Hello,

I run the robotics workshop at a university. Our students study how flapping wings change the way a small legged machine runs. For this we need a palm-sized robot insect: a six-legged runner with two flapping wings and a fixed tail. It does not have to fly. We would take 20 a year.

It runs indoors on dry, hard floors and up a board set at 15 degrees. On the flat it should reach at least 0.5 m/s. Each wing should beat through 45 degrees, at least 15 times a second. The wings must keep exact step with the legs, one beat to a stride, or our measurements can't be compared from run to run.

Ready to run, it may weigh no more than 30 g, because we want the wings' effect to show. It travels in a case that leaves 210 mm for its length and 320 mm for its span with the wings level.

Our chargers take single 3.7 V lithium cells with a two-pole PH plug at 2 mm pitch. One charge should last ten minutes flat out. Students must be able to take the cell off by hand, without tools.

We start and stop the robot over a 2.4 GHz link. It should stop by itself when the link is lost, and it should record its own acceleration and rotation during a run.

Students will put the robots together at a bench with tweezers, glue and small hand tools, so no joint should need careful fitting once it is inside the body.

Please send us a design that we can build from.

Regards

---

**What the brief asks of the structure**

At the 30 g limit the weight is 0.29 N. Three feet carry it, and the middle foot, alone on its side, takes half. With a factor of 3 for running, that is 0.44 N at a middle foot and 0.22 N at an end foot. With friction of 0.8, a middle foot also sees 0.35 N lengthwise. I estimate the wings' peak at 18 mN·m each, which loads the drive frame more than the legs do.

**1. One motor for legs and wings**

Separate drives would need electronic synchronising. A second 2.8 g motor would also bring my estimated 26.6 g to 29.4 g, with 0.6 g left for its gears and mount. One 7 mm coreless motor drives everything, so one wingbeat per stride is fixed by geometry.

**2. A frame that goes round without turning**

A drive frame hangs on two crank pins of 2.5 mm throw, 28.8 mm apart. On one crank it could tilt; on two it only circles parallel to itself. An idler gear joins the cranks and takes them through their dead centres.

Each leg is an oar between the fixed frame and this one. One tripod is driven inboard of its pivots and the other outboard, so they run half a turn apart. The levers are 8 and 13.2 mm, and each foot stands 2.6 times as far out. Every foot therefore moves 2.6 x 2.5 = 6.5 mm up and down from its middle position. The swing hinges lie closer together, 5.5 and 7.9 mm, so each foot moves 10 mm fore and aft (2.5 x 22.05 / 5.5).

**3. Film hinges instead of pins**

Six legs need 30 hinges. Steel pins of 1 by 8 mm would add 1.5 g (30 x 0.049 g), plus play at every joint. I use 0.1 mm polyester film between two 0.5 mm card plies, bare for 1.4 mm at each hinge. The largest bend is 27 degrees, at the outer tripod's swing hinges: strain = 0.05 x 0.47 / 1.4 = 1.7%. Each laminate is bonded flat on pins through 0.8 mm holes, so no hinge is made inside the robot.

**4. Legs that spring**

An upright 1 mm card blade carries a polyester leaf spring and a 9.5 mm silicone foot. The middle leaves are 0.3 mm thick and the others 0.25 mm, for about 0.07 and 0.035 N/mm, because a middle leg bears as much as the two opposite. Front blades are creased 15 degrees forward and rear ones 30 degrees aft, to lengthen the stance.

The blade's 3 mm strip is the most stressed card that I find. On the left middle leg, 0.35 N x 24.5 mm / 0.5 mm³ gives 17 MPa, and the upward load adds 0.44 x 24.5 / 1.5 = 7 MPa at the corners. Whether the card bears these 24 MPa stride after stride isn't shown; its strength must be measured before release.

**5. Gearing of 22.5:1**

One stage from an 8-tooth pinion would need 180 teeth, a 54 mm wheel at module 0.3, in a body whose deck is 37 mm up. Two stages, 8:45 and 12:48, fit.

- Available: 0.3 mN·m x 22.5 x 0.8 = 5.4 mN·m at 20 turns a second; 11.3 mN·m at stall.
- Needed: about 5.3 mN·m on average at that speed, an estimate. So 20 a second is the ceiling, provided that the turning parts carry the load's peaks within each turn; that is to be tested.

The pushrod loads the drive frame ahead of both cranks. Its peak is 2 x 18 / 6.5 = 5.5 N, which puts 5.5 x 41.3 / 28.8 = 7.9 N on the front crank pin. The 1.5 mm steel crank shaft then bends at 7.9 x 5 / 0.33 = 120 MPa, against about 200 MPa that even the softest ISO 2338 steel endures in reversed bending. Brass bushes spread the pin's load; bare card would wear oval. One nylon mount holds all five gear centres, drilled in one jig.

**6. From a circle to a wingbeat**

Rods straight from the drive frame to the wings would swing in two planes and need ball joints. Instead one pushrod lifts a yoke on a guide rod, and two 6 mm links rock the wings. The pushrod takes up the lengthwise motion. The yoke's 5.1 mm travel on 6.5 mm arms gives 46 degrees.

The wing spars are 1 mm carbon rods: 18 N·mm / 0.098 mm³ = 183 MPa at most. The skins are 0.025 mm polyester. The tail's saddle also anchors the wings' trailing roots.

**7. Cell, board and wires**

A 90 mAh cell stands on the nose, against the weight of the tail, on a low-tack pad. Its PH plug is the isolator, and it doesn't fit the motor's smaller socket. The cell's socket lies on the deck at the front edge, mouth forward. Behind the nose plate the plug's head, only 2.1 mm high, would sit in a gap that narrows to about 7 mm, too little for finger and thumb. The board carries controller, radio, motor switch, inertial sensor and memory, on 2 mm foam. The leads are glued to fixed parts only, and the cell's lead has slack for unplugging.

**Making 20 a year**

- Card, film and foam: laser-cut, and so are the pin plates on which the laminates are bonded. Four blades are creased and set with thin cyanoacrylate.
- Leaf springs: laser-cut polyester, bent warm.
- Mount, mast, rockers, links, yoke, pushrod and tail socket: nylon powder printing, with bores drilled afterwards. Printing allows forks and hollows in one piece.
- Gears: turned and hobbed in brass, acetal and nylon. Bushes: turned brass. Retainers: turned acetal.
- Feet: silicone, pressed in a small two-part mould.
- Board: four layers of glass-epoxy, with its parts soldered on top.
- Bought: motor, cell, connectors, ISO 2338 dowels, washers and carbon rods.

**Order of assembly**

1. Bond every laminate flat. Add blades, springs and feet to the hip levers.
2. Build the gears into their mount, then hang the drive frame on the crank pins. Press on the retainers against a feeler gauge.
3. Seat the rails under their keepers.
4. Glue beams, end beams and nose plate under the deck, then fit the drive from below.
5. Glue each leg's two tabs into its hip plates.
6. Fit the mast with its linkage, and pin the pushrod to the yoke.
7. Add board, cell socket, tail, wings and cell.
8. Oil the brass bores, guide rod and linkage pins, and keep oil off the card.

For charging, the cell unplugs and peels off.

**Check against the brief**

- Mass, 30 g: met on estimate. The design mass is 25 g and my sum of the pieces 26.6 g; weigh the first one.
- Length, 210 mm: met, about 185 mm with a front foot fully forward.
- Span, 320 mm: met, 289 mm.
- Speed, 0.5 m/s: to be tested. Two 20 mm strokes a turn give 0.6 m/s at 15 turns a second and 0.8 m/s at 20, without slip.
- 15 degree board: to be tested. With the centre of mass an estimated 31 mm up, its line moves back 8 mm and stays about 10 mm inside the support.
- Wing stroke, 45 degrees: to be tested at speed. The geometry gives 46. Each running pin has 0.05 mm of play, worth 0.4 degrees at the 6.5 mm arm, and there are seven, from the crank shaft to the wing's own pin. Their play should add up to 3 degrees, not take them away: at the end of a stroke the air's drag is nil, and the wing's inertia draws the play outward. For spar, skin and tape I estimate 2,700 g·mm², so at 15 beats a second it pulls with 2,700 g·mm² x 0.4 rad x (94/s)² = 9.5 mN·m, against 0.3 mN·m from the wing's weight. Fifteen beats a second: to be tested.
- Ten minutes: to be tested. 0.333 Wh / 1.9 W = 10.5 minutes, which leaves little for an ageing cell: a loss of 5% uses it up. A larger cell must be worked out; 3.4 g are free.
- Step between wings and legs: met, as one drive frame gives both one cycle a turn. Charger plug: met, two-pole PH at 2 mm pitch.
- Cell removed by hand: to be tested with students. The pad lets go by hand. The deck ends 48 mm ahead of its middle and the plug's head stands from 48 to 50.1 mm, so all of it is out in front, with no part of the robot to its left or right. But 2.1 mm is a short grip; if fingers slip, the plug needs a pull tab.
- Radio stop and recording: planned on the board, but its layout and software aren't in the model yet; to be completed, then tested.
- Bench assembly: to be tested with students. The film hinges and gears are finished before they go in; the pushrod's upper pin follows afterwards, above the deck.

Weak spots still open: there is no steering, so it will wander. A very grippy floor may rock it; if so, the soles must grip less. A charge at full speed flexes each hinge 12,000 times, and hinge life is untested; one leg must first be run until a hinge tears. The legs are glued in, so a torn hinge means cutting out a laminate. I have yet to ask the workshop whether it can work with the wandering and this repair.

design.py (build123d, millimetres) builds the pieces and their assembly, and ends with product, the parts list, where each made piece names the folder of its shop programs. Its other words: bodies: what moves as one, the first standing still; joins: how the copies of a body hold; joints: a tree, each at 0 in the pose drawn; loops: pins that close a linkage; couples: gears, screws, belts and cables; cables: drawn only; order: each copy with the way it comes from, and how far; show: about six seconds of the product at work; slings: cloth or cord fast to two bodies; yearly: how many are made in a year; spec: the ratings, loads, sizes and flows of such a product; drives: what moves each axis; balances: it walks, flies, swims or balances; tolerances: datums, sizes and fits that matter, by piece. Part 1 of 2:

FILE: design.py
"""A 25 g six-legged runner whose one motor also flaps two wings.

+x points to the tail, -y is the robot's left. Two cranks, geared together, carry the drive frame round an upright
circle under the fixed frame. Each leg is an oar between the two frames; a pushrod takes the rise to the wings.
Beams, rails and hip levers are laminates: card on both sides of one polyester film, which is bare at the hinges.
The wing linkage turns on steel pins.
"""
import math
from collections import defaultdict, namedtuple

from build123d import *


X, Y, Z = Vector(1, 0, 0), Vector(0, 1, 0), Vector(0, 0, 1)
LEFT, RIGHT = -1, 1
ABOVE, BELOW, ONWARD = (Align.CENTER, Align.MIN), (Align.CENTER, Align.MAX), (Align.MIN, Align.CENTER)
STANDING = (Align.CENTER, Align.CENTER, Align.MIN)

# ---- Laminate
PLY = 0.5  # black card, one ply on each side of the film
FILM = 0.1  # polyester, right through each laminate
LAMINATE = 2 * PLY + FILM
REGISTER = 0.8  # two holes in every ply, and the same in its film, for those pins
CARD = 1.0  # members that carry no hinge
# Card is joined with thin cyanoacrylate, which soaks through its plies; the blades' creases are set with it too
SLOT = 1.2  # takes a card or a laminate, with glue
PLAY = 0.1  # at each end of a tab
GAP = 0.7  # from a hinge's axis to the card; every hinge lies flat at mid-stroke
FILM_RADIUS, CARD_RADIUS = 2, 1.6  # middle of a bent film, and of a creased card

# ---- Fixed frame
LENGTH, WIDTH, TOP = 96, 49, 37
UNDER = TOP - CARD
OUTER_Y, INNER_Y, END_X = 23, 8, 46.5  # planes of the side, inner and end beams
RIM = 3  # width of the deck's outer rails and end bars
DECK_FROM, DECK_TO, TAIL_BAR_X, BAY_Y, WINDOW_Y = -27.5, 25, 42, 6, 11  # closed middle of the deck, the bays at its ends, the side windows
BEAM_DEPTH, INNER_DEPTH, SIDE_DEPTH = 3.5, 6.5, 13
LEFT_INNER_WEB = (-32, 31)  # where that beam is deepened, from the mast to the motor
TAB, BEAM_TABS, END_TABS, BEAM_REGISTER = 5, (-36, -14, 10, 36), (-16, 16), (3, 40)
PEG, PEG_HOLE = 1.8, 2.0  # locate the gear mount and the tail socket in the deck

# ---- Hips
LIFT_Z, DROP = 18.5, 6  # height of the lift hinges; drop link, hinge to hinge
HIP_X, MID_X, HIP_WIDTH = 38, 3.4, 8  # each leg works in the middle plane of its post and its lengthwise hinges
POST_FILLET, WEB_FILLET, POST_WAIST, POST_FLARE = 2.5, 3.5, 6, 2
PLATE_DEPTH, HINGE_HEIGHT, FIN, HOOK = 8.2, 6, 1.4, 1  # hip plate, under its hinge; the swing hinges; a tab beside its plate
PLATE_REGISTER, LEVER_REGISTER = 4.6, 3.4  # hole to hole
Tripod = namedtuple("Tripod", "pivot rail stub")  # planes of its lift hinges and its drop links; from each to the nearer swing hinge
OUTER = Tripod(OUTER_Y, 15, GAP + LAMINATE / 2)
INNER = Tripod(INNER_Y, 21.2, GAP + LAMINATE / 2 + FIN)  # its longer stubs give it the outer tripod's stride
LIFT_RATIO = 2.6  # foot to drive frame, in both tripods

# ---- Legs
Leg = namedtuple("Leg", "side x tripod splay")  # splay: toward the tail
FRONT_SPLAY, REAR_SPLAY = -15, 30
LEGS = {
    "left front": Leg(LEFT, -HIP_X, OUTER, FRONT_SPLAY),
    "right middle": Leg(RIGHT, MID_X, OUTER, 0),
    "left rear": Leg(LEFT, HIP_X, OUTER, REAR_SPLAY),
    "right front": Leg(RIGHT, -HIP_X, INNER, FRONT_SPLAY),
    "left middle": Leg(LEFT, MID_X, INNER, 0),
    "right rear": Leg(RIGHT, HIP_X, INNER, REAR_SPLAY),
}
REACH, FOOT_DROP = 17.5, 11.8  # crease to foot, across the body; lift hinge to the foot's top
BLADE_TOP, BLADE_DEPTH = PLATE_DEPTH + 0.6, 3  # the blade passes under the hip plates
JAW, JAW_ROOT, JAW_TIP = 3, 2.2, 1  # the blade's end, slit for the shin
STRAIGHT = 1  # a blank keeps its width so far past a crease
Leaf = namedtuple("Leaf", "thickness root")  # the shins are leaf springs; a middle leg bears as much as the two across from it
END_LEAF, MIDDLE_LEAF = Leaf(0.25, 3.4), Leaf(0.3, 4.4)  # 0.035 and 0.07 N/mm at the foot
SHIN, SHIN_SLOPE = 8, 20
TOE_WIDTH, TOE_BACK, TOE_AHEAD = 5.5, 4.5, 2.2
FOOT_D, FOOT_H, SOLE_R, SOLE_EDGE = 9.5, 3.6, 18, 1.2
STUD_D, STUD_HEAD_D, STUD_HEAD = 2, 2.8, 0.6  # buttons the foot to the toe

# ---- Drive frame, at the middle of its circle
RAIL_Z, RAIL_DEPTH, RAIL_NOTCH, RAIL_REGISTER = LIFT_Z + DROP, 4.5, 1, 50
CROSS_X, DRIVE_BOTTOM, DRIVE_LOW, DRIVE_TAB, HORN, HORN_WIDTH = 30, 20, 24, 2, 2.5, 1.5
INNER_HORN = 1  # low enough to pass under the motor's end
PLATE_WIDTH, PLATE_END, PLATE_TAB_Y = 6, 2, 10  # the flange under each cross beam
PLATE_SHOULDER, PLATE_SHOULDER_Y = 4, 2  # beside the web the flange steps back from the gears' teeth
PUSH_X, WEB_BOSS = -31.5, 3  # the pushrod's foot; radius round the web's bushes

# ---- Gearbox, 22.5:1
THROW, CRANK_ANGLE = 2.5, -27
MODULE, PRESSURE_ANGLE, BACKLASH = 0.3, 20, 0.04
Gear = namedtuple("Gear", "teeth shift face topped")  # topped: taken off the tips, to leave them a land
MOTOR_PINION, COMPOUND_WHEEL = Gear(8, 0.5, 2, 0.06), Gear(45, -0.5, 1.2, 0)
COMPOUND_PINION, CRANK_GEAR, IDLER = Gear(12, 0.3, 1.9, 0), Gear(48, -0.3, 1.5, 0), Gear(48, 0.3, 1.9, 0)
FRONT_CRANK_X, CRANK_Z, COMPOUND_RISE, MOTOR_RISE = -19, 27.5, -10, 44
PIN, FINE_PIN, RUNNING, GRIP = 1.5, 1, 0.05, 0.05  # a bore is so much over a pin that runs in it, or under one that is pressed in
RUNNING_BORE, FINE_BORE, PIN_SEAT = PIN + RUNNING, FINE_PIN + RUNNING, PIN - GRIP  # pressed into acetal only; in nylon a drop of glue at the outer end holds a pin
PIN_SEAT_BAND = "H9"  # checked with pin gauges, so that each seat grips its m6 dowel
DOWELS = {"Crank shaft": (PIN, 10), "Crank pin": (PIN, 8), "Compound pin": (PIN, 8), "Idler pin": (PIN, 6),  # ISO 2338
          "Yoke pin": (PIN, 10), "Guide rod": (PIN, 16), "Wing pin": (FINE_PIN, 10), "Link pin": (FINE_PIN, 4)}
BUSH_D, FLANGE_D, RETAINER = 2.5, 3.5, 0.8
PIN_END = 0.4  # of a crank's dowel, past its retainer: it takes up the scatter of the dowel's length
FIXED_PIN_END = 0.15  # a fixed pin's chamfer stands past its retainer, which so grips over its whole length
LEAD_IN, EDGE_BREAK, GLUE_GAP, END_PLAY, DRILL_POINT = 0.2, 0.3, 0.05, 0.1, 118
HUB_D, HUB, SPIGOT_D, SPIGOT_SEAT, SPIGOT = 8, 1.5, 2.85, 2.8, 1.4
MOTOR_D, MOTOR_LENGTH, MOTOR_SHAFT, MOTOR_SHAFT_D, MOTOR_Y, END_CAP = 7, 16.5, 5, 1, 3.4, 2  # 7 mm coreless motor
MOUNT_Y, MOUNT_BACK, RECESS_Y = 4.6, INNER_Y - LAMINATE / 2, 6.1  # the mount's wall, and the floor behind the compound wheel
BOSS_D, COLLAR_D, COLLAR, MOUNT_PEGS = 5.5, 9, 5, (-20, 21)
SILL_Z, MOUNT_WINDOW, WINDOW_HEIGHTS = 26.5, 8.5, (5, 7.5)  # the wall is open between the axles
WHEEL_ROOM, WHEEL_ENTRY, PINION_ROOM_D, SHAFT_ROOM_D = 0.4, -70, 4.4, 2  # round the teeth, and the way the compound gear comes in
BRIDGE, BRIDGE_DEPTH, BRIDGE_PAD = 2, 3.6, 8  # from the mount to the left inner beam
HUB_Y = CARD + LEAD_IN + END_PLAY  # the cranks' front faces, and the ends of their shafts
CRANK_Y, SHOULDER_Y = HUB_Y + HUB + CRANK_GEAR.face, MOUNT_Y - END_PLAY
FIXED_PIN_Y = SHOULDER_Y - IDLER.face - END_PLAY - RETAINER - FIXED_PIN_END  # the ends of the idler's and the compound gear's pins, clear of the crank web
PIN_BUSH = (2 * CARD + LEAD_IN, DOWELS["Crank pin"][1] - CRANK_Y - CARD - END_PLAY - RETAINER - PIN_END)  # body and flange
BEARING = (MOUNT_BACK - CRANK_Y - END_PLAY, HUB_Y + DOWELS["Crank shaft"][1] - PIN_END - RETAINER - END_PLAY - MOUNT_BACK)

# ---- Wings; places in the linkage are measured aft along the flapping axes, and up square to them
ROOT_X, ROOT_Y, ROOT_Z = -30.5, 10, 56.5  # where the spars cross the flapping axes
INCIDENCE, DIHEDRAL, SWEEP = 12, 18.5, 1.3
ARM, ARM_WIDTH, ROCKER_OUT, EYE, SIDE_PLAY = 6.5, 4.5, 5, 1.4, 0.25  # EYE: radius round the fine pins
WING_LINK, LINK_WIDTH, FORK_DEPTH = 6, 1.5, 1.9
FORK_RELIEF = 2.5  # the lower half of a rocker's fork is deeper, for the link's lean at the end of the downstroke
YOKE_Y, YOKE_BACK, YOKE_DEPTH, YOKE_STEM = 4.1, 2, 5.5, 3.4
GUIDE_AT, GUIDE_TOP, GUIDE_LENGTH = 4.4, 2.2, 6  # the rod on which the yoke slides
EYE_D, CHEEK, SLEEVE, ROD_WIDTH, ROD_WEB, ROD_THROAT = 4, 1.6, 5.6, 3, 1, 3.4  # pushrod
WASHER_D, WASHER_BORE, WASHER = 4, 1.7, 0.3  # ISO 7089 M1.6
MAST_FRONT, MAST_BACK, MAST_WALL, MAST_WINDOW = -27.8, -23.6, 1.1, (11, 10)
HEAD_TO, LUG, STIRRUP, STIRRUP_DROP = 6.8, 1.4, 1.7, 2.1  # the mast's head, and the fork that it holds out round each rocker
TONGUE, TONGUE_DEPTH, HEEL, KNEE = (-31, -22), 5.5, 0.8, 5  # the mast's feet, glued along the inner beams
ROD_D, ROD_BORE, SOCKET_SIDE, SOCKET_LENGTH, SOCKET_DEPTH = 1, 1.05, 2.8, 9.4, 8
SPAR, SPAR_UP, SKIN, STRIP = 137.5, 2, 0.025, 0.05
SPAR_FROM = ROCKER_OUT - SOCKET_DEPTH
SKIN_UP = SPAR_UP - ROD_D / 2 - SKIN
CHORD, SKIN_FROM, STRIP_FROM, STRIP_TO = 81, 11, 1, 14
WING_EDGE = ((25, 128), (49, 114.5), (71.5, 88.5), (80, 56), (81, 33))  # trailing edge, from the tip inward
TIE_WIDTH, TIE_LEAF = 4.5, 8
HEM, HEM_SLOPE, HEM_RADIUS = 4.5, 30, 1  # tape round each rod, lapped on both faces of the skin
SPAR_TAPE, TAIL_TAPE = (14.5, 133.5), (18, 106)  # from and to, along the rod

# ---- Tail
TAIL_X, TAIL_Z, TAIL_RISE, TAIL_SPREAD = 52, 36, 41, 26
TAIL_ROD, TAIL_ROD_FROM, TAIL_SOCKET, TAIL_SKIN_FROM, TAIL_HOLLOW = 108, 2.3, 8.5, 14, 6
NECK_END = ((0.5, -1), (3, 2.6))  # where the neck runs into the fan
SADDLE_FROM, SADDLE_WIDTH, NECK, TAIL_PEGS = 43, 18, 3, ((45, -5), (45, 5))
LIP, LIP_DEPTH, SADDLE_WALL = 1.2, 3.4, 1.1  # the lip hooks the saddle over the deck's end

# ---- Electrics
BOARD_X, BOARD_LENGTH, BOARD_WIDTH, BOARD, BOARD_CORNER = 6, 26, 20, 0.8, 0.6
AERIAL_X, AERIAL_WIDTH, AERIAL_OUT = -2.5, 6.5, 3.5  # tab for the chip aerial
FOAM, FOAM_LENGTH, FOAM_WIDTH, FOAM_CORNER = 2, 22, 16, 1
CELL_SIZE, CELL_EDGE, TAPE = (15, 28, 3), 1, 0.5  # 301528 pouch cell, on the nose
NOSE_X, NOSE_WIDTH, NOSE_WINDOW, SHELF_Z, SHELF_WIDTH, SHELF = -44.4, 26, (6, 9), 17.3, 34, 3.6  # the shelf under the cell, and the plate behind it
SHELF_RELIEF = 0.8  # beside the nose plate the shelf's back edge steps away from the left front hip
CELL_PADS, PAD_PITCH, MOTOR_SOCKET = (-10.2, 3), 3.6, (10, -3)  # on the board; the cell's socket is on the deck
Connector = namedtuple("Connector", "socket nose head key pitch")
SH = Connector((2.9, 4, 4.25), (1.9, 3, 3.3), (2.8, 4, 1.7), (1.2, 0.8), 1)  # JST SH, two poles, for the motor
PH = Connector((4.5, 5.9, 6), (3, 4.8, 4.7), (4.2, 5.8, 2.1), (1.9, 1.2), 2)  # JST PH, two poles, for the cell
PLUG_GRIP, WIRE_D, CELL_VOLTS, MOTOR_OHMS = 0.04, 0.6, 3.7, 3.3


def sin(degrees):
    return math.sin(math.radians(degrees))


def cos(degrees):
    return math.cos(math.radians(degrees))


def tan(degrees):
    return math.tan(math.radians(degrees))


def asin(ratio):
    return math.degrees(math.asin(ratio))


def upright(degrees):
    """The direction so many degrees above +x."""
    return X * cos(degrees) + Z * sin(degrees)


def meet(a, to_a, b, to_b, normal):
    """The knee of two links that start at a and b, in the plane with that normal."""
    span = b - a
    along = (to_a**2 - to_b**2 + span.length**2) / (2 * span.length)
    return a + span.normalized() * along + normal.cross(span).normalized() * math.sqrt(to_a**2 - along**2)


def centres(gear, mate):
    return MODULE * (gear.teeth + mate.teeth) / 2


SHIFT = upright(CRANK_ANGLE) * THROW  # of the drive frame
FRONT_CRANK = Vector(FRONT_CRANK_X, 0, CRANK_Z)
IDLER_AXIS, CRANK = [FRONT_CRANK + X * count * centres(CRANK_GEAR, IDLER) for count in (1, 2)]
COMPOUND = CRANK + upright(COMPOUND_RISE) * centres(CRANK_GEAR, COMPOUND_PINION)
MOTOR = COMPOUND + upright(MOTOR_RISE) * centres(COMPOUND_WHEEL, MOTOR_PINION)


def lift_lever(tripod):
    return abs(tripod.pivot - tripod.rail)


def swing_lever(tripod):
    return lift_lever(tripod) - 2 * tripod.stub


def hip_pose(tripod):
    """How far its levers swing aft, its hips dip toward their rails, and its drop links lean that way."""
    swing = asin(SHIFT.X / swing_lever(tripod))
    knuckle = meet(Vector(), 2 * tripod.stub + swing_lever(tripod) * cos(swing), Vector(0, lift_lever(tripod), DROP + SHIFT.Z), DROP, -X)
    return swing, knuckle.get_angle(Y), asin((lift_lever(tripod) - knuckle.Y) / DROP)


def rail_way(side, tripod):
    """The rail lies inboard of one tripod's pivots and outboard of the other's, so they run half a turn apart."""
    return side * math.copysign(1, tripod.rail - tripod.pivot)


def hips(side, tripod):
    return [leg.x for leg in LEGS.values() if (leg.side, leg.tripod) == (side, tripod)]


ROOT, AFT, UP = Vector(ROOT_X, 0, ROOT_Z), upright(-INCIDENCE), upright(90 - INCIDENCE)
LINK_LEAN = asin((YOKE_Y - ROOT_Y + ARM * cos(DIHEDRAL)) / WING_LINK)
YOKE = ROOT - UP * (ARM * sin(DIHEDRAL) + WING_LINK * cos(LINK_LEAN))
YOKE_AXIS = YOKE + AFT * YOKE_BACK - UP * YOKE_DEPTH
PUSH_FOOT = Vector(PUSH_X, 0, CRANK_Z) + SHIFT
PUSH_WAY, PUSHROD = (YOKE_AXIS - PUSH_FOOT).normalized(), (YOKE_AXIS - PUSH_FOOT).length
TIE_AT = CHORD - TIE_WIDTH / 2

# ======== Sheet: a flat blank, and its folds, which run along y in rising order of x
Sheet = namedtuple("Sheet", "blank thickness folds")
Fold = namedtuple("Fold", "x angle radius")  # a positive angle folds toward +z; the radius is the middle's


def half_arc(fold):
    return math.radians(abs(fold.angle)) * fold.radius / 2


def folded(blank, thickness, folds):
    """The part before the first fold stays where it lies in the flat."""
    place, rest = Location(), blank
    with BuildPart() as sheet:
        for fold in folds:
            start, end, way = fold.x - half_arc(fold), fold.x + half_arc(fold), math.copysign(1, fold.angle)
            leaf = split(rest, Plane.YZ.offset(start), Keep.BOTTOM, mode=Mode.PRIVATE)
            extrude([place * face for face in leaf.faces()], thickness / 2, both=True)
            for edge in leaf.edges().group_by(Axis.X)[-1]:
                section = Plane(edge.center(), x_dir=Y, z_dir=X).location * Face.make_rect(edge.length, thickness)
                revolve(place * section, Axis((start, 0, way * fold.radius), (0, -way, 0)).located(place), abs(fold.angle))
            place = place * Pos(start, 0, way * fold.radius) * Rot(0, -fold.angle, 0) * Pos(-end, 0, -way * fold.radius)
            rest = split(rest, Plane.YZ.offset(end), Keep.TOP, mode=Mode.PRIVATE)
        extrude([place * face for face in rest.faces()], thickness / 2, both=True)
    return sheet.part


def patch(x0, x1, y0, y1):
    """A rectangle between these limits, to add to a sketch or cut from it."""
    return Rectangle(abs(x1 - x0), abs(y1 - y0), mode=Mode.PRIVATE).moved(Pos((x0 + x1) / 2, (y0 + y1) / 2))


def ply(outline):
    with BuildPart() as card:
        extrude(outline, PLY)
    return card.part


def hanging_film(layout, *hinges):
    """The film of an upright laminate; each hinge is (depth, angle). In the blank, +x is downward."""
    return Sheet(layout.rotate(Axis.Z, 90), FILM, [Fold(depth, angle, FILM_RADIUS) for depth, angle in hinges])


# ======== Hips; in each outline the lift or drop hinge lies on y = 0
HINGE_TOP, HINGE_MIDDLE = PLATE_DEPTH - HINGE_HEIGHT, PLATE_DEPTH - HINGE_HEIGHT / 2


def hip_plate_outline():
    """One hangs on the post and one on the drop link; each is slotted for a tab of the lever."""
    with BuildSketch() as plate:
        add(patch(-HIP_WIDTH / 2, HIP_WIDTH / 2, -GAP, -PLATE_DEPTH))
        add(patch(-SLOT / 2, SLOT / 2, -HINGE_TOP, -PLATE_DEPTH), mode=Mode.SUBTRACT)
        with Locations((0, -HINGE_MIDDLE)), GridLocations(PLATE_REGISTER, 0, 2, 1):
            Circle(REGISTER / 2, mode=Mode.SUBTRACT)
    return plate.sketch


def drop_link_outline():
    with BuildSketch() as link:
        add(patch(-HIP_WIDTH / 2, HIP_WIDTH / 2, GAP, DROP - GAP))
        with Locations((0, DROP / 2)), GridLocations(PLATE_REGISTER, 0, 2, 1):
            Circle(REGISTER / 2, mode=Mode.SUBTRACT)
    return link.sketch


def make_hip_plate():
    return ply(hip_plate_outline())


def make_drop_link():
    return ply(drop_link_outline())


def lever_register(x, y=-HINGE_MIDDLE):
    return Locations(*[(x, y + way * LEVER_REGISTER / 2) for way in (-1, 1)])


def make_hip_tab():
    """Goes up into a hip plate's slot until it stops; the hook on its fin bears on the plate's face."""
    with BuildSketch() as tab:
        add(patch(-LAMINATE / 2, LAMINATE / 2 + FIN, -HINGE_TOP, -PLATE_DEPTH))
        add(patch(LAMINATE / 2, LAMINATE / 2 + FIN, -HINGE_TOP, HOOK - HINGE_TOP))
        with lever_register(FIN / 2):
            Circle(REGISTER / 2, mode=Mode.SUBTRACT)
    return ply(tab.sketch)


def hip_lever(tripod):
    with BuildSketch() as lever:
        add(patch(GAP, swing_lever(tripod) - GAP, -HINGE_TOP, -PLATE_DEPTH))
        with lever_register(swing_lever(tripod) / 2):
            Circle(REGISTER / 2, mode=Mode.SUBTRACT)
    return ply(lever.sketch)


def make_outer_hip_lever():
    return hip_lever(OUTER)


def make_inner_hip_lever():
    return hip_lever(INNER)


def lever_film(tripod):
    """Through the lever and both its tabs; the swing hinges lie at x = 0 and at the lever's other end."""
    length, tab, swing = swing_lever(tripod), LAMINATE + FIN, hip_pose(tripod)[0]
    with BuildSketch() as blank:
        add(patch(-GAP - tab, length + GAP + tab, -HINGE_HEIGHT / 2, HINGE_HEIGHT / 2))
        for x in (-GAP - tab / 2, length / 2, length + GAP + tab / 2):
            with lever_register(x, 0):
                Circle(REGISTER / 2, mode=Mode.SUBTRACT)
    return Sheet(blank.sketch, FILM, [Fold(0, swing, FILM_RADIUS), Fold(length, -swing, FILM_RADIUS)])


def make_outer_lever_film():
    return folded(*lever_film(OUTER))


def make_inner_lever_film():
    return folded(*lever_film(INNER))


# ======== Fixed frame
MAST_Y = INNER_Y + (LAMINATE + MAST_WALL) / 2
MOUNT_PEG_Y = (MOUNT_Y + MOUNT_BACK) / 2


def make_deck():
    side_y = WIDTH / 2 - RIM
    with BuildPart() as deck:
        with BuildSketch():
            Rectangle(LENGTH, WIDTH)
            with GridLocations(0, WINDOW_Y + side_y, 1, 2):  # side windows
                Rectangle(LENGTH - 2 * RIM, side_y - WINDOW_Y, mode=Mode.SUBTRACT)
            add(patch(RIM - LENGTH / 2, DECK_FROM, -BAY_Y, BAY_Y), mode=Mode.SUBTRACT)
            add(patch(DECK_TO, TAIL_BAR_X, -BAY_Y, BAY_Y), mode=Mode.SUBTRACT)
            with Locations(*[(x, side * y) for x in BEAM_TABS for y in (INNER_Y, OUTER_Y) for side in (LEFT, RIGHT)]):
                Rectangle(TAB + 2 * PLAY, SLOT, mode=Mode.SUBTRACT)
            with Locations(*[(x, y) for x in (-END_X, END_X) for y in END_TABS]):
                Rectangle(SLOT, TAB + 2 * PLAY, mode=Mode.SUBTRACT)
            with Locations(*[(sum(TONGUE) / 2, side * MAST_Y) for side in (LEFT, RIGHT)]):
                Rectangle(TONGUE[1] - TONGUE[0] + 2 * PLAY, MAST_WALL + 2 * PLAY, mode=Mode.SUBTRACT)
            with Locations(*TAIL_PEGS, *[(x, MOUNT_PEG_Y) for x in MOUNT_PEGS]):
                Circle(PEG_HOLE / 2, mode=Mode.SUBTRACT)
        extrude(amount=CARD)
    return deck.part


POST = UNDER - LIFT_Z  # from the deck to the lift hinges
HIP_SPAN = (-HIP_X - HIP_WIDTH / 2, HIP_X + HIP_WIDTH / 2)
Beam = namedtuple("Beam", "side tripod web depth waist fillet notch")  # web: the span that is deepened; notch: open downward, round the motor or its shaft
BEAMS = {
    "Left side beam": Beam(LEFT, OUTER, HIP_SPAN, SIDE_DEPTH, HIP_WIDTH, WEB_FILLET, 0),
    "Right side beam": Beam(RIGHT, OUTER, None, BEAM_DEPTH, POST_WAIST, POST_FILLET, 0),
    "Left inner beam": Beam(LEFT, INNER, LEFT_INNER_WEB, INNER_DEPTH, HIP_WIDTH, POST_FILLET, MOTOR_D),
    "Right inner beam": Beam(RIGHT, INNER, HIP_SPAN, INNER_DEPTH, HIP_WIDTH, POST_FILLET, SHAFT_ROOM_D),
}


def beam_outline(beam):
    """A lengthwise beam, its top edge on y = 0; its posts reach down to the lift hinges."""
    posts = hips(beam.side, beam.tripod)
    with BuildSketch() as side:
        Rectangle(LENGTH, BEAM_DEPTH, align=BELOW)
        if beam.web:
            add(patch(*beam.web, 0, -beam.depth))
        for x in posts:
            add(patch(x - beam.waist / 2, x + beam.waist / 2, 0, GAP - POST))
            add(patch(x - HIP_WIDTH / 2, x + HIP_WIDTH / 2, GAP - POST + POST_FLARE, GAP - POST))
        fillet([v for v in side.vertices() if abs(v.Y + beam.depth) < 0.01 and any(abs(abs(v.X - x) - beam.waist / 2) < 0.01 for x in posts)], beam.fillet)
        with Locations(*[(x, 0) for x in BEAM_TABS]):
            Rectangle(TAB, CARD, align=ABOVE)
        with Locations(*[(x, -BEAM_DEPTH / 2) for x in (-END_X, END_X, *[NOSE_X] * (beam.tripod == INNER))]):  # halved over the cross members
            Rectangle(SLOT, BEAM_DEPTH / 2, align=BELOW, mode=Mode.SUBTRACT)
        if beam.notch:
            with Locations((MOTOR.X, MOTOR.Z - UNDER - beam.depth / 2)):
                SlotCenterToCenter(beam.depth, beam.notch + 2 * PLAY, rotation=90, mode=Mode.SUBTRACT)
        with Locations(*[(x, -BEAM_DEPTH / 2) for x in BEAM_REGISTER]):
            Circle(REGISTER / 2, mode=Mode.SUBTRACT)
    return side.sketch


def beam_film(piece):
    """Through the beam, across its lift hinges and through the hip plates under them."""
    beam = BEAMS[piece]
    outline, plate = beam_outline(beam), hip_plate_outline()
    with BuildSketch() as layout:
        add(outline)
        with Locations(*[(x, -POST) for x in hips(beam.side, beam.tripod)]):
            Rectangle(HIP_WIDTH, 2 * GAP)
            add(plate)
    return hanging_film(layout.sketch, (POST, hip_pose(beam.tripod)[1] * rail_way(beam.side, beam.tripod)))


def make_left_side_beam():
    return ply(beam_outline(BEAMS["Left side beam"]))


def make_right_side_beam():
    return ply(beam_outline(BEAMS["Right side beam"]))


def make_left_inner_beam():
    return ply(beam_outline(BEAMS["Left inner beam"]))


def make_right_inner_beam():
    return ply(beam_outline(BEAMS["Right inner beam"]))


def make_left_side_beam_film():
    return folded(*beam_film("Left side beam"))


def make_right_side_beam_film():
    return folded(*beam_film("Right side beam"))


def make_left_inner_beam_film():
    return folded(*beam_film("Left inner beam"))


def make_right_inner_beam_film():
    return folded(*beam_film("Right inner beam"))


def make_end_beam():
    """Halved into all four lengthwise beams, which it holds upright."""
    with BuildPart() as beam:
        with BuildSketch():
            Rectangle(WIDTH, BEAM_DEPTH, align=BELOW)
            with Locations(*[(y, 0) for y in END_TABS]):
                Rectangle(TAB, CARD, align=ABOVE)
            with Locations(*[(side * y, 0) for y in (INNER_Y, OUTER_Y) for side in (LEFT, RIGHT)]):
                Rectangle(SLOT, BEAM_DEPTH / 2, align=BELOW, mode=Mode.SUBTRACT)
        extrude(amount=CARD)
    return beam.part


def make_nose_plate():
    """A bulkhead across the inner beams, with the cell on its front."""
    depth = UNDER - SHELF_Z
    with BuildPart() as plate:
        with BuildSketch():
            Rectangle(NOSE_WIDTH, depth + 2 * CARD + PLAY, align=BELOW)
            with GridLocations(2 * INNER_Y, 0, 2, 1):
                Rectangle(SLOT, BEAM_DEPTH / 2, align=BELOW, mode=Mode.SUBTRACT)
                with Locations((0, CELL_SIZE[0] / 2 - depth)):
                    RectangleRounded(*NOSE_WINDOW, CARD, mode=Mode.SUBTRACT)
                with Locations((0, -depth - CARD / 2)):
                    Rectangle(TAB + 2 * PLAY, SLOT, mode=Mode.SUBTRACT)
        extrude(amount=CARD)
    return plate.part


def make_cell_shelf():
    with BuildPart() as shelf:
        with BuildSketch():
            add(patch(-SHELF, -SHELF_RELIEF, -SHELF_WIDTH / 2, SHELF_WIDTH / 2))
            add(patch(-SHELF, 0, -NOSE_WIDTH / 2, NOSE_WIDTH / 2))
            with GridLocations(0, 2 * INNER_Y, 1, 2):
                Rectangle(CARD, TAB, align=ONWARD)
        extrude(amount=CARD)
    return shelf.part


# ======== Drive frame
RAILS = {"Left drive rail": (LEFT, OUTER), "Right drive rail": (RIGHT, INNER), "Left middle rail": (LEFT, INNER), "Right middle rail": (RIGHT, OUTER)}


def rail_outline(hung):
    """Rests in both cross beams, and reaches over the hips that hang on it; their hinges lie on y = 0."""
    half = max(CROSS_X + SLOT / 2 + CARD, max(hung) + HIP_WIDTH / 2)
    with BuildSketch() as rail:
        add(patch(-half, half, GAP, GAP + RAIL_DEPTH))
        with Locations((0, GAP)), GridLocations(2 * CROSS_X, 0, 2, 1):
            Rectangle(SLOT, RAIL_NOTCH, align=ABOVE, mode=Mode.SUBTRACT)
        with Locations((0, GAP + RAIL_DEPTH / 2)), GridLocations(RAIL_REGISTER, 0, 2, 1):
            Circle(REGISTER / 2, mode=Mode.SUBTRACT)
    return rail.sketch


def rail_film(piece):
    """Through the rail, its drop links and the hip plates under them."""
    side, tripod = RAILS[piece]
    (_, lift, lean), way = hip_pose(tripod), rail_way(side, tripod)
    outline, link, plate = rail_outline(hips(side, tripod)), drop_link_outline(), hip_plate_outline()
    with BuildSketch() as layout:
        add(outline)
        with Locations(*[(x, y) for x in hips(side, tripod) for y in (0, -DROP)]):
            Rectangle(HIP_WIDTH, 2 * GAP)
        with Locations(*[(x, -DROP) for x in hips(side, tripod)]):
            add([link, plate])
    return hanging_film(layout.sketch, (0, lean * way), (DROP, (lift - lean) * way))


def make_drive_rail():
    return ply(rail_outline((-HIP_X, HIP_X)))


def make_middle_rail():
    return ply(rail_outline((MID_X,)))


def make_left_drive_rail_film():
    return folded(*rail_film("Left drive rail"))


def make_right_drive_rail_film():
    return folded(*rail_film("Right drive rail"))


def make_left_middle_rail_film():
    return folded(*rail_film("Left middle rail"))


def make_right_middle_rail_film():
    return folded(*rail_film("Right middle rail"))


def make_cross_beam():
    """Its lower edge lies on y = 0. It is mortised for a tenon of the crank web, runs low under the inner beams, and rises to the rails."""
    low, seat, half = DRIVE_LOW - DRIVE_BOTTOM, RAIL_Z + GAP + RAIL_NOTCH - DRIVE_BOTTOM, INNER.rail + LAMINATE / 2
    horn, top, face = OUTER.rail - SLOT / 2 - HORN_WIDTH, seat + HORN, INNER.rail - LAMINATE / 2
    with BuildPart() as beam:
        with BuildSketch():
            Polygon((0, 0), (OUTER.rail, 0), (half, low), (half, seat), (face, seat), (face, top), (OUTER.rail, top),
                    (OUTER.rail, seat + INNER_HORN), (horn, seat + INNER_HORN), (horn - HORN_WIDTH, low), (0, low), align=None)
            with Locations((OUTER.rail, seat)):
                Rectangle(SLOT, HORN, align=ABOVE, mode=Mode.SUBTRACT)
            with Locations((PLATE_TAB_Y, 0)):
                Rectangle(TAB, CARD, align=BELOW)
            mirror(about=Plane.YZ)
            with Locations((0, low / 2)):
                Rectangle(CARD + SLOT, DRIVE_TAB + GLUE_GAP, mode=Mode.SUBTRACT)
        extrude(amount=CARD)
    return beam.part


def make_rail_keeper():
    """Lapped on a cross beam, between two rails; its head holds both down in their seats. Their top edges lie on y = 0."""
    with BuildPart() as keeper:
        with BuildSketch():
            add(patch(OUTER.rail - LAMINATE / 2, INNER.rail + LAMINATE / 2, 0, HORN_WIDTH))
            add(patch(OUTER.rail + SLOT / 2, INNER.rail - SLOT / 2, 0, -RAIL_DEPTH))
        extrude(amount=CARD)
    return keeper.part


def make_drive_plate():
    """The flange that keeps a cross beam straight and square to the web; x runs toward the body's middle."""
    with BuildPart() as plate:
        with BuildSketch():
            Polygon((0, -OUTER.rail), (PLATE_END, -OUTER.rail), (PLATE_SHOULDER, -PLATE_SHOULDER_Y), (PLATE_WIDTH, -CARD),
                    (PLATE_WIDTH, CARD), (PLATE_SHOULDER, PLATE_SHOULDER_Y), (PLATE_END, OUTER.rail), (0, OUTER.rail), align=None)
            with GridLocations(0, 2 * PLATE_TAB_Y, 1, 2):
                Rectangle(CARD, TAB + 2 * PLAY, align=ONWARD, mode=Mode.SUBTRACT)
        extrude(amount=CARD)
    return plate.part


def make_crank_web():
    """Two of these, face to face, hold the bushes of the pushrod and both crank pins, which lie on y = 0. The tail runs low under the motor.

    A tenon at each end carries a cross beam, which one tripod pushes up and the other pulls down.
    """
    bottom, low, seats = DRIVE_BOTTOM - CRANK_Z, DRIVE_LOW - CRANK_Z, (PUSH_X, FRONT_CRANK.X, CRANK.X)
    shoulder, waist = CROSS_X - CARD / 2, WEB_BOSS / 3
    with BuildPart() as web:
        with BuildSketch() as outline:
            with Locations((0, (bottom + low) / 2)):
                Rectangle(2 * (CROSS_X + CARD), DRIVE_TAB)
            chamfer(outline.vertices(), CARD / 2)
            Polygon((PUSH_X, -WEB_BOSS), (-shoulder, -WEB_BOSS), (-shoulder, bottom), (shoulder, bottom), (shoulder, low),
                    (CRANK.X + 3 * WEB_BOSS, low), (CRANK.X, waist), (PUSH_X, waist), align=None)
            with Locations(*[(x, 0) for x in seats]):
                Circle(WEB_BOSS)
                Circle(BUSH_D / 2 + GLUE_GAP, mode=Mode.SUBTRACT)
        extrude(amount=CARD)
    return web.part


# ======== Legs; in a blade's flat, x runs outward from the crease
SHIN_WAY, SHIN_UP = Vector(-cos(SHIN_SLOPE), sin(SHIN_SLOPE)), Vector(sin(SHIN_SLOPE), cos(SHIN_SLOPE))


def leaf_of(leg):
    return END_LEAF if leg.splay else MIDDLE_LEAF


def crease_out(tripod):
    """From the swing hinge at the post to the blade's crease."""
    return LIFT_RATIO * lift_lever(tripod) - REACH + (tripod.stub if tripod == OUTER else -tripod.stub)


def foot_top(leg):
    return Vector(REACH / cos(leg.splay), -FOOT_DROP)


def ankle(leg):
    return foot_top(leg) + (-TOE_BACK, leaf_of(leg).thickness / 2)


def blade(name):
    """An upright card: its root lies on the hip lever, on the same pins; the crease splays it, and its jaws take the shin."""
    leg = LEGS[name]
    middle = swing_lever(leg.tripod) / 2 * (1 if leg.tripod == INNER else -1) - crease_out(leg.tripod)
    heel, face = [middle + way * (swing_lever(leg.tripod) / 2 - GAP) for way in (-1, 1)]
    mouth, throat, slit = ankle(leg) + SHIN_WAY * SHIN, ankle(leg) + SHIN_WAY * (SHIN + JAW), SHIN_UP * (leaf_of(leg).thickness + GLUE_GAP) / 2
    bottom = -BLADE_TOP - BLADE_DEPTH
    with BuildSketch() as blank:
        with BuildLine():
            Polyline((face, -HINGE_TOP), (heel, -HINGE_TOP), (heel, -BLADE_TOP), (heel + BLADE_DEPTH, bottom), (STRAIGHT, bottom),
                     mouth - SHIN_UP * JAW_TIP, mouth - slit, throat - slit, throat + slit, mouth + slit, mouth + SHIN_UP * JAW_TIP,
                     throat + SHIN_UP * JAW_ROOT + SHIN_WAY * JAW_TIP, (STRAIGHT, -BLADE_TOP), (face, -BLADE_TOP), close=True)
        make_face()
        with lever_register(middle):
            Circle(REGISTER / 2, mode=Mode.SUBTRACT)
    return Sheet(blank.sketch, CARD, [Fold(0, leg.side * leg.splay, CARD_RADIUS)] if leg.splay else [])


def make_left_front_leg():
    return folded(*blade("left front"))


def make_left_middle_leg():
    return folded(*blade("left middle"))


def make_left_rear_leg():
    return folded(*blade("left rear"))


def make_right_front_leg():
    return folded(*blade("right front"))


def make_right_middle_leg():
    return folded(*blade("right middle"))


def make_right_rear_leg():
    return folded(*blade("right rear"))


def shin(leaf):
    """The toe on the -x side, the spring on the +x side; its notch straddles the blade behind the jaws."""
    end = SHIN + JAW + CARD
    with BuildSketch() as blank:
        add(patch(-TOE_BACK - TOE_AHEAD, STRAIGHT, -TOE_WIDTH / 2, TOE_WIDTH / 2))
        Polygon((STRAIGHT, -TOE_WIDTH / 2), (SHIN, -leaf.root / 2), (end, -leaf.root / 2), (end, leaf.root / 2), (SHIN, leaf.root / 2), (STRAIGHT, TOE_WIDTH / 2), align=None)
        add(patch(SHIN + JAW, end, -SLOT / 2, SLOT / 2), mode=Mode.SUBTRACT)
        with Locations((-TOE_BACK, 0)):
            Circle(STUD_D / 2, mode=Mode.SUBTRACT)
    return Sheet(blank.sketch, leaf.thickness, [Fold(0, SHIN_SLOPE, FILM_RADIUS)])


def make_shin():
    return folded(*shin(END_LEAF))


def make_middle_shin():
    return folded(*shin(MIDDLE_LEAF))


def make_foot():
    """A silicone pad with a crowned sole and a stud; its top lies on z = 0."""
    r, neck = FOOT_D / 2, MIDDLE_LEAF.thickness
    with BuildPart() as foot:
        with BuildSketch(Plane.XZ) as half:
            with BuildLine():
                rim = (r, SOLE_R - FOOT_H - math.sqrt(SOLE_R**2 - r**2))
                Polyline((0, -FOOT_H), (0, neck + STUD_HEAD), (STUD_D / 2 - LEAD_IN, neck + STUD_HEAD), (STUD_HEAD_D / 2, neck + EDGE_BREAK),
                         (STUD_HEAD_D / 2, neck), (STUD_D / 2, neck), (STUD_D / 2, 0), (r, 0), rim)
                RadiusArc(rim, (0, -FOOT_H), SOLE_R)
            make_face()
            fillet(half.vertices().sort_by_distance(rim)[0], SOLE_EDGE)
        revolve(axis=Axis.Z)
    return foot.part


# ======== Gearbox; round pieces lie along z, from their far face on z = 0
def tip_radius(gear):
    return MODULE * (gear.teeth / 2 + 1 + gear.shift) - gear.topped


def teeth(gear):
    """The outline of an involute gear, with one tooth on +x."""
    pitch, tip = MODULE * gear.teeth / 2, tip_radius(gear)
    base, root = pitch * cos(PRESSURE_ANGLE), tip + gear.topped - 2.25 * MODULE
    thickness = MODULE * (math.pi / 2 + 2 * gear.shift * tan(PRESSURE_ANGLE)) - BACKLASH

    def involute(r):
        angle = math.acos(min(base / r, 1))
        return math.tan(angle) - angle

    def flank(r, way):
        angle = thickness / (2 * pitch) + involute(pitch) - involute(r)
        return r * math.cos(angle), way * r * math.sin(angle)

    low = max(base, root)
    with BuildSketch() as tooth:
        with BuildLine():
            for way in (-1, 1):
                ThreePointArc(flank(low, way), flank((low + tip) / 2, way), flank(tip, way))
            ThreePointArc(flank(tip, -1), (tip, 0), flank(tip, 1))
            Polyline(flank(low, 1), flank(root - 0.1, 1), flank(root - 0.1, -1), flank(low, -1))
        make_face()
    with BuildSketch() as outline:
        Circle(root)
        with PolarLocations(0, gear.teeth):
            add(tooth.sketch)
    return outline.sketch


def make_motor_pinion():
    with BuildPart() as pinion:
        extrude(teeth(MOTOR_PINION), MOTOR_PINION.face)
        Hole((MOTOR_SHAFT_D + GLUE_GAP) / 2)
    return pinion.part


def make_compound_pinion():
    """The wheel is pressed on its knurled spigot, and both turn on the fixed pin."""
    with BuildPart() as pinion:
        extrude(teeth(COMPOUND_PINION), COMPOUND_PINION.face)
        with BuildSketch():
            Circle(SPIGOT_D / 2)
        extrude(amount=-SPIGOT)
        chamfer(pinion.edges().sort_by(Axis.Z)[0], LEAD_IN)
        Hole(RUNNING_BORE / 2)
    return pinion.part


def make_compound_wheel():
    with BuildPart() as wheel:
        extrude(teeth(COMPOUND_WHEEL), COMPOUND_WHEEL.face)
        Hole(SPIGOT_SEAT / 2)
    return wheel.part


def make_idler():
    """Keeps the two cranks in step, and takes them through their dead centres."""
    with BuildPart() as wheel:
        extrude(teeth(IDLER), IDLER.face)
        Hole(RUNNING_BORE / 2)
    return wheel.part


def make_crank_gear():
    """The torque passes from its teeth straight to the crank pin, which lies under a tooth; the shaft only carries it."""
    with BuildPart() as gear:
        extrude(teeth(CRANK_GEAR), CRANK_GEAR.face)
        Cylinder(HUB_D / 2, CRANK_GEAR.face + HUB, align=STANDING)
        chamfer(gear.edges().sort_by(Axis.Z)[-1], EDGE_BREAK)
        with Locations((0, 0), (THROW, 0)):
            Hole(PIN_SEAT / 2)
    return gear.part


def flanged_bush(body, flange):
    with BuildPart() as bush:
        Cylinder(FLANGE_D / 2, flange, align=STANDING)
        Cylinder(BUSH_D / 2, flange + body, align=STANDING)
        chamfer(bush.edges().sort_by(Axis.Z)[-1], LEAD_IN)
        Hole(RUNNING_BORE / 2)
    return bush.part


def make_crank_bearing():
    return flanged_bush(*BEARING)


def make_crank_pin_bush():
    return flanged_bush(*PIN_BUSH)


def make_retainer():
    """Goes on against a feeler gauge, which leaves the end play. A fixed pin is set by the same gauge before it is glued."""
    with BuildPart() as collar:
        Cylinder(FLANGE_D / 2, RETAINER, align=STANDING)
        Hole(PIN_SEAT / 2)
    return collar.part


def dowel(piece):
    d, length = DOWELS[piece]
    with BuildPart() as pin:
        Cylinder(d / 2, length, align=STANDING)
        chamfer(pin.edges().filter_by(GeomType.CIRCLE), d / 10)
    return pin.part


def make_crank_shaft():
    return dowel("Crank shaft")


def make_crank_pin():
    return dowel("Crank pin")


def make_compound_pin():
    return dowel("Compound pin")


def make_idler_pin():
    return dowel("Idler pin")


def make_yoke_pin():
    return dowel("Yoke pin")


def make_guide_rod():
    return dowel("Guide rod")


def make_wing_pin():
    return dowel("Wing pin")


def make_link_pin():
    return dowel("Link pin")


SEAT_Y = MOTOR_Y - (EDGE_BREAK + GLUE_GAP / 2) / tan(DRILL_POINT / 2)  # where the motor's bore ends
BOSS_Y = HUB_Y + DOWELS["Compound pin"][1]  # the end of the boss behind the compound wheel


def make_gear_mount():
    """A wall for both crank bearings and both fixed pins, with the motor's collar on it. Drawn where it stands."""
    front, idler, rear, compound, motor = [Vector(p.X, p.Z) for p in (FRONT_CRANK, IDLER_AXIS, CRANK, COMPOUND, MOTOR)]
    boss, collar, bridge = BOSS_D / 2, COLLAR_D / 2, (front.X + idler.X) / 2

    def side(y):
        return Plane.XZ.offset(-y)

    with BuildPart() as mount:
        with BuildSketch(side(MOUNT_BACK)):  # wall
            Polygon((front.X - boss, UNDER), (front.X - boss, front.Y), (front.X, front.Y - boss), (rear.X, rear.Y - boss), (compound.X, compound.Y - boss),
                    (compound.X + boss, compound.Y), motor, (motor.X, UNDER), align=None)
            with Locations(front, compound):
                Circle(boss)
            for crank, height in zip((front, rear), WINDOW_HEIGHTS):
                with Locations(((crank.X + idler.X) / 2, SILL_Z)):
                    RectangleRounded(MOUNT_WINDOW, height, CARD, align=ABOVE, mode=Mode.SUBTRACT)
        extrude(amount=MOUNT_BACK - MOUNT_Y)
        with BuildSketch(side(MOUNT_BACK)):  # collar
            with Locations(motor):
                Circle(collar)
            add(patch(motor.X - collar, motor.X + collar, motor.Y, UNDER))
        extrude(amount=MOUNT_BACK - MOTOR_Y + COLLAR)
        with BuildSketch(side(BOSS_Y)):
            with Locations(compound):
                Circle(FLANGE_D / 2)
        extrude(amount=BOSS_Y - MOUNT_BACK)
        with BuildSketch(Plane.XY.offset(UNDER)):  # the bridge shares the front crank's load between both inner beams
            add(patch(bridge - BRIDGE / 2, bridge + BRIDGE / 2, -MOUNT_BACK, MOUNT_Y))
            add(patch(bridge - BRIDGE_PAD / 2, bridge + BRIDGE_PAD / 2, -MOUNT_BACK, CARD - MOUNT_BACK))
        extrude(amount=-BRIDGE_DEPTH)
        with Locations(*[(x, MOUNT_PEG_Y, UNDER) for x in MOUNT_PEGS]):
            Cylinder(PEG / 2, CARD - PLAY, align=STANDING)
        with BuildSketch(side(RECESS_Y)):  # room for the compound wheel, open to the rear bearing's seat
            with Locations(Location(compound, WHEEL_ENTRY) * Pos(boss, 0)):
                SlotCenterToCenter(2 * boss, 2 * (tip_radius(COMPOUND_WHEEL) + WHEEL_ROOM))
            with Locations(Location(rear, COMPOUND_RISE)):
                Rectangle(boss, PIN, align=ONWARD)
        extrude(amount=RECESS_Y - MOTOR_Y, mode=Mode.SUBTRACT)
        with Locations(side(SEAT_Y).location * Pos(motor)):  # the motor's rim seats in the drill's cone; the pinion's room goes right through
            CounterSinkHole(PINION_ROOM_D / 2, (MOTOR_D + GLUE_GAP) / 2, COLLAR + CARD, DRILL_POINT)
        with BuildSketch(side(BOSS_Y)):
            with Locations(front, rear):
                Circle((BUSH_D + GLUE_GAP) / 2)
            with Locations(idler, compound):
                Circle(RUNNING_BORE / 2)
        extrude(amount=BOSS_Y - MOTOR_Y, mode=Mode.SUBTRACT)
    return mount.part


def make_motor_case():
    with BuildPart() as case:
        Cylinder(MOTOR_D / 2, MOTOR_LENGTH, align=STANDING)
        chamfer(case.edges().filter_by(GeomType.CIRCLE), EDGE_BREAK)
        Cylinder((MOTOR_SHAFT_D + RUNNING) / 2, MOTOR_LENGTH - END_CAP, align=STANDING, mode=Mode.SUBTRACT)
    return case.part


def make_motor_rotor():
    with BuildPart() as rotor:
        with Locations((0, 0, -MOTOR_SHAFT)):
            Cylinder(MOTOR_SHAFT_D / 2, MOTOR_SHAFT + MOTOR_LENGTH - END_CAP - END_PLAY / 2, align=STANDING)
    return rotor.part


# ======== Mast and wing linkage
FORK = ARM_WIDTH / 2 + SIDE_PLAY  # from the linkage's plane to the mast's head and to its lugs


def make_mast():
    """Uprights, web and head in one piece, with a fork for each wing's pin. The origin lies between the wing roots."""
    front, back, deck = MAST_FRONT - ROOT_X, MAST_BACK - ROOT_X, TOP - ROOT_Z
    toe, heel = [x - ROOT_X for x in TONGUE]

    def across(aft):
        return Plane(AFT * aft, x_dir=Y, z_dir=AFT)

    with BuildSketch() as stirrups:
        add(patch(ROOT_Y, ROOT_Y + STIRRUP, -STIRRUP_DROP, -STIRRUP_DROP - STIRRUP))
        mirror(about=Plane.YZ)
    with BuildSketch() as lugs:
        Polygon((ROOT_Y - EYE, 0), (ROOT_Y, -STIRRUP_DROP - STIRRUP), (ROOT_Y + STIRRUP, -STIRRUP_DROP - STIRRUP), (ROOT_Y + STIRRUP, -STIRRUP_DROP), (ROOT_Y + EYE, 0), align=None)
        with Locations((ROOT_Y, 0)):
            Circle(EYE)
        mirror(about=Plane.YZ)
    with BuildPart() as mast:
        with BuildSketch(*[Plane.XZ.offset(side * MAST_Y) for side in (LEFT, RIGHT)]):
            Polygon((front, -EYE), (front, deck + KNEE), (toe - HEEL, deck + HEEL), (toe - HEEL, deck), (toe, deck), (toe, deck - TONGUE_DEPTH), (heel, deck - TONGUE_DEPTH),
                    (heel, deck), (heel + HEEL, deck), (heel + HEEL, deck + HEEL), (back, deck + KNEE), (back, -EYE), align=None)
        extrude(amount=MAST_WALL / 2, both=True)
        with BuildSketch(Plane.YZ.offset(back)):
            add(patch(-MAST_Y, MAST_Y, deck, -EYE))
            with Locations((0, deck / 2 - EYE)):
                RectangleRounded(*MAST_WINDOW, RIM, mode=Mode.SUBTRACT)
        extrude(amount=-MAST_WALL)
        with BuildSketch(across(FORK)):
            Rectangle(2 * ROOT_Y, 2 * EYE)
            add(lugs.sketch)
        extrude(amount=HEAD_TO - FORK)
        with BuildSketch(across(-FORK)):
            add(lugs.sketch)
        extrude(amount=-LUG)
        with BuildSketch(across(-FORK)):
            add(stirrups.sketch)
        extrude(amount=2 * FORK)
        with Locations(Plane(AFT * GUIDE_AT, x_dir=AFT, z_dir=UP)):
            Cylinder(YOKE_STEM / 2, GUIDE_TOP, align=STANDING)
            Cylinder(RUNNING_BORE / 2, 2 * GUIDE_TOP, mode=Mode.SUBTRACT)
        with BuildSketch(across(-FORK - LUG)):
            with GridLocations(2 * ROOT_Y, 0, 2, 1):
                Circle(FINE_BORE / 2)
        extrude(amount=LUG + FORK + HEAD_TO + CARD, mode=Mode.SUBTRACT)
    return mast.part


def spar_seat(side):
    """In a rocker, z runs aft along its pin and y up; the spar points toward x on the right and away from it on the left."""
    way = X * side * cos(SWEEP) + Z * sin(SWEEP)
    return Plane(Y * SPAR_UP + way * SPAR_FROM, x_dir=Y, z_dir=way)

def make_right_rocker():
    """A hub on the wing pin, a socket for the spar over it, and a forked arm inboard."""
    seat = spar_seat(RIGHT)
    with BuildPart() as rocker:
        with BuildSketch():
            with Locations((-ARM / 2, 0)):
                SlotCenterToCenter(ARM, 2 * EYE)
        extrude(amount=ARM_WIDTH / 2, both=True)
        with Locations(seat.offset(SOCKET_DEPTH - SOCKET_LENGTH)):
            Box(SOCKET_SIDE, SOCKET_SIDE, SOCKET_LENGTH, align=STANDING)
        with Locations(seat.offset(SOCKET_DEPTH)):
            CounterSinkHole(ROD_BORE / 2, ROD_BORE / 2 + LEAD_IN, SOCKET_DEPTH, 90)
        with Locations((-ARM, 0, 0)):
            Box(2 * FORK_DEPTH, 2 * FORK_DEPTH, LINK_WIDTH + 2 * SIDE_PLAY, mode=Mode.SUBTRACT)
            Box(2 * FORK_RELIEF, FORK_DEPTH, LINK_WIDTH + 2 * SIDE_PLAY, align=(*BELOW, Align.CENTER), mode=Mode.SUBTRACT)
            Hole(FINE_BORE / 2)
        Hole(FINE_BORE / 2)
    return rocker.part


def make_left_rocker():
    right = make_right_rocker()
    with BuildPart() as rocker:
        add(right)
        mirror(about=Plane.YZ, mode=Mode.REPLACE)
    return rocker.part


def make_wing_link():
    with BuildPart() as link:
        with BuildSketch():
            SlotCenterToCenter(WING_LINK, 2 * EYE)
            with GridLocations(WING_LINK, 0, 2, 1):
                Circle(FINE_BORE / 2, mode=Mode.SUBTRACT)
        extrude(amount=LINK_WIDTH)
    return link.part


def make_yoke():
    """A forked bar for the two links, on a stem that slides on the guide rod and takes the pushrod's pin. x runs aft, z up."""
    pin, rear, foot = Vector(YOKE_BACK, -YOKE_DEPTH), GUIDE_AT + YOKE_STEM / 2, EYE - GUIDE_LENGTH
    with BuildPart() as yoke:
        with BuildSketch(Plane.YZ):
            SlotCenterToCenter(2 * YOKE_Y, 2 * EYE)
        extrude(amount=ARM_WIDTH / 2, both=True)
        with BuildSketch(Plane.XZ):
            Polygon((0, EYE), (-ARM_WIDTH / 2, -EYE), (YOKE_BACK - PIN, -YOKE_DEPTH), (YOKE_BACK, foot), (rear, foot), (rear, EYE), align=None)
        extrude(amount=YOKE_STEM / 2, both=True)
        with Locations(Plane.XZ.location * Pos(pin)):
            Cylinder(YOKE_STEM / 2, SLEEVE)
            Hole(RUNNING_BORE / 2)
        with Locations((GUIDE_AT, 0, 0)):
            Hole(RUNNING_BORE / 2)
        with Locations(*[Plane.YZ.location * Pos(side * YOKE_Y, 0) for side in (LEFT, RIGHT)]):
            Box(2 * FORK_DEPTH, 2 * FORK_DEPTH, LINK_WIDTH + 2 * SIDE_PLAY, mode=Mode.SUBTRACT)
            Hole(FINE_BORE / 2)
    return yoke.part


PUSHROD_HALF = SLEEVE / 2 + SIDE_PLAY + CHEEK


def make_pushrod():
    """Forked at both ends, with a web along its front; its pins lie along z, the lower one at the origin."""
    with BuildPart() as rod:
        with BuildSketch(*[Plane.XY.offset(side * (PUSHROD_HALF - CHEEK / 2)) for side in (LEFT, RIGHT)]):
            Rectangle(ROD_WIDTH, PUSHROD, align=ABOVE)
            with Locations((0, 0), (0, PUSHROD)):
                Circle(EYE_D / 2)
                Circle(RUNNING_BORE / 2, mode=Mode.SUBTRACT)
        extrude(amount=CHEEK / 2, both=True)
        with BuildSketch():
            add(patch(-ROD_WIDTH / 2, ROD_WEB - ROD_WIDTH / 2, ROD_THROAT, PUSHROD - ROD_THROAT))
        extrude(amount=PUSHROD_HALF - CHEEK, both=True)
    return rod.part


def make_eye_sleeve():
    """The bearing of the pushrod's foot, in the crank web."""
    with BuildPart() as sleeve:
        Cylinder(BUSH_D / 2, SLEEVE, align=STANDING)
        chamfer(sleeve.edges().sort_by(Axis.Z)[-1], LEAD_IN)
        Hole(RUNNING_BORE / 2)
    return sleeve.part


def make_yoke_washer():
    with BuildPart() as washer:
        Cylinder(WASHER_D / 2, WASHER, align=STANDING)
        Hole(WASHER_BORE / 2)
    return washer.part


# ======== Wings and tail
def carbon_rod(length):
    with BuildPart() as rod:
        Cylinder(ROD_D / 2, length, align=STANDING)
    return rod.part


def make_spar():
    return carbon_rod(SPAR)


def make_tail_rod():
    return carbon_rod(TAIL_ROD)


def hem(span):
    """Tape that lies on the skin's bare face, wraps the rod at x = 0, and comes down on the skin's other face."""
    wrap, tuck = Fold(0, 180 + HEM_SLOPE, ROD_D / 2 + SKIN), Fold(0, -HEM_SLOPE, HEM_RADIUS)
    slope = (wrap.radius * (1 + cos(HEM_SLOPE)) - tuck.radius * (1 - cos(HEM_SLOPE)) - 2 * SKIN) / sin(HEM_SLOPE)
    lap = HEM - (wrap.radius + tuck.radius) * sin(HEM_SLOPE) - slope * cos(HEM_SLOPE)
    folds = [wrap._replace(x=half_arc(wrap)), tuck._replace(x=2 * half_arc(wrap) + slope + half_arc(tuck))]
    with BuildSketch() as blank:
        add(patch(-HEM, folds[1].x + half_arc(tuck) + lap, (span[0] - span[1]) / 2, (span[1] - span[0]) / 2))
    return Sheet(blank.sketch, SKIN, folds)


def make_spar_tape():
    return folded(*hem(SPAR_TAPE))


def make_tail_tape():
    return folded(*hem(TAIL_TAPE))


def leading_edge(span):
    return span * tan(SWEEP), span


def make_wing_skin():
    """x runs aft along the chord, y outward from the flapping axis."""
    tip, root = leading_edge(SPAR_FROM + SPAR), leading_edge(SKIN_FROM)
    with BuildPart() as skin:
        with BuildSketch():
            with BuildLine():
                Polyline((CHORD, SKIN_FROM), root, tip)
                ThreePointArc(tip, *WING_EDGE[:2])
                ThreePointArc(*WING_EDGE[1:4])
                ThreePointArc(*WING_EDGE[3:], (CHORD, SKIN_FROM))
            make_face()
        extrude(amount=SKIN)
    return skin.part


def make_root_strip():
    """Clear tape along the wing's root, lapped under the skin."""
    with BuildPart() as strip:
        with BuildSketch():
            Polygon(leading_edge(STRIP_TO), leading_edge(ROCKER_OUT + 1), (RIM, ROCKER_OUT + 1), (2 * RIM, STRIP_FROM),
                    (CHORD, STRIP_FROM), (CHORD, STRIP_TO), align=None)
        extrude(amount=STRIP)
    return strip.part


def root_tie():
    with BuildSketch() as blank:
        Rectangle(2 * TIE_LEAF, TIE_WIDTH)
    return Sheet(blank.sketch, STRIP, [Fold(0, DIHEDRAL, HEM_RADIUS)])


def make_root_tie():
    """Holds the wing's trailing root to the saddle. It folds just above the flapping axis, and the film gives by the difference."""
    return folded(*root_tie())


TIE_UP = SKIN_UP - 1.5 * STRIP
TAIL_PLANE = Plane((TAIL_X, 0, TAIL_Z), x_dir=upright(TAIL_RISE), z_dir=upright(TAIL_RISE + 90))


def make_tail_socket():
    """A saddle on the deck's end bar, a neck, and a fan that takes both rods. The origin is where the rods would meet."""
    fan, deck = Plane(origin=(0, 0, 0), x_dir=TAIL_PLANE.x_dir, z_dir=TAIL_PLANE.z_dir), TOP - TAIL_Z
    tie = ROOT + UP * (TIE_UP * cos(DIHEDRAL) - STRIP / 2) - TAIL_PLANE.origin
    front, back, wall = SADDLE_FROM - TAIL_X, LENGTH / 2 - TAIL_X, SOCKET_SIDE / 2
    mouth = Vector(cos(TAIL_SPREAD), sin(TAIL_SPREAD)) * TAIL_SOCKET
    outer, inner = [mouth + Vector(-sin(TAIL_SPREAD), cos(TAIL_SPREAD)) * way * wall for way in (1, -1)]
    with BuildPart() as socket:
        with BuildSketch(Plane.XZ):
            Polygon((front, deck), (back, deck), (back, deck - LIP_DEPTH), (back + LIP, deck - LIP_DEPTH),
                    *[(x, tie.Z - (x - tie.X) * tan(INCIDENCE)) for x in (back + LIP, front)], align=None)
        extrude(amount=SADDLE_WIDTH / 2, both=True)
        with BuildSketch(Plane.YZ.offset(back - SADDLE_WALL)):  # hollowed from the front, on both sides of the neck
            with Locations((0, deck + SADDLE_WALL)), GridLocations(SADDLE_WIDTH / 2, 0, 2, 1):
                Rectangle(SADDLE_WIDTH / 2 - 2 * SADDLE_WALL, 2 * SADDLE_WALL, align=ABOVE)
        extrude(amount=front - back, mode=Mode.SUBTRACT)
        with BuildSketch(Plane.XZ):
            Polygon((back + LIP / 2, deck - NECK / 2), *NECK_END, (back + LIP / 2, deck + NECK / 2), align=None)
        extrude(amount=wall, both=True)
        with BuildSketch(fan):
            Polygon((0, -wall - PLAY), (outer.X, -outer.Y), (inner.X, -inner.Y), inner, outer, (0, wall + PLAY), align=None)
        extrude(amount=wall, both=True)
        for side in (LEFT, RIGHT):
            with Locations(fan.location * Rot(0, 0, side * TAIL_SPREAD) * Rot(0, 90, 0) * Pos(0, 0, TAIL_ROD_FROM)):
                Cylinder(ROD_BORE / 2, TAIL_SOCKET, align=STANDING, mode=Mode.SUBTRACT)
        with Locations(*[(x - TAIL_X, y, deck - CARD + PLAY) for x, y in TAIL_PEGS]):
            Cylinder(PEG / 2, CARD - PLAY, align=STANDING)
    return socket.part


def make_tail_skin():
    reach = (TAIL_ROD_FROM + TAIL_ROD) * cos(TAIL_SPREAD)
    tips, roots = [[(x, side * x * tan(TAIL_SPREAD)) for side in (LEFT, RIGHT)] for x in (reach, TAIL_SKIN_FROM)]
    with BuildPart() as skin:
        with BuildSketch():
            with BuildLine():
                Polyline(tips[0], *roots, tips[1])
                ThreePointArc(tips[1], (reach - TAIL_HOLLOW, 0), tips[0])
            make_face()
        extrude(amount=SKIN)
    return skin.part


# ======== Electrics
def make_board():
    with BuildPart() as board:
        with BuildSketch() as outline:
            Rectangle(BOARD_LENGTH, BOARD_WIDTH)
            with Locations((AERIAL_X, BOARD_WIDTH / 2)):
                Rectangle(AERIAL_WIDTH, AERIAL_OUT, align=ABOVE)
            fillet(outline.vertices(), BOARD_CORNER)
        extrude(amount=BOARD)
    return board.part


def make_board_foam():
    with BuildPart() as pad:
        with BuildSketch():
            RectangleRounded(FOAM_LENGTH, FOAM_WIDTH, FOAM_CORNER)
        extrude(amount=FOAM)
    return pad.part


def make_cell_tape():
    """A low-tack pad, from which the cell peels."""
    with BuildPart() as pad:
        with BuildSketch():
            RectangleRounded(CELL_SIZE[0] - RIM, 2 * INNER_Y - NOSE_WINDOW[0], FOAM_CORNER)
        extrude(amount=TAPE)
    return pad.part


def make_cell():
    with BuildPart() as cell:
        Box(*CELL_SIZE, align=STANDING)
        fillet(cell.edges().filter_by(Axis.Y), CELL_EDGE)
    return cell.part


def plug_nose(kind, grip=0):
    """A plug's section, with the rib that keys it."""
    with BuildSketch() as nose:
        Rectangle(kind.nose[0], kind.nose[1] + grip)
        Rectangle(*kind.key, align=ONWARD)
    return nose.sketch
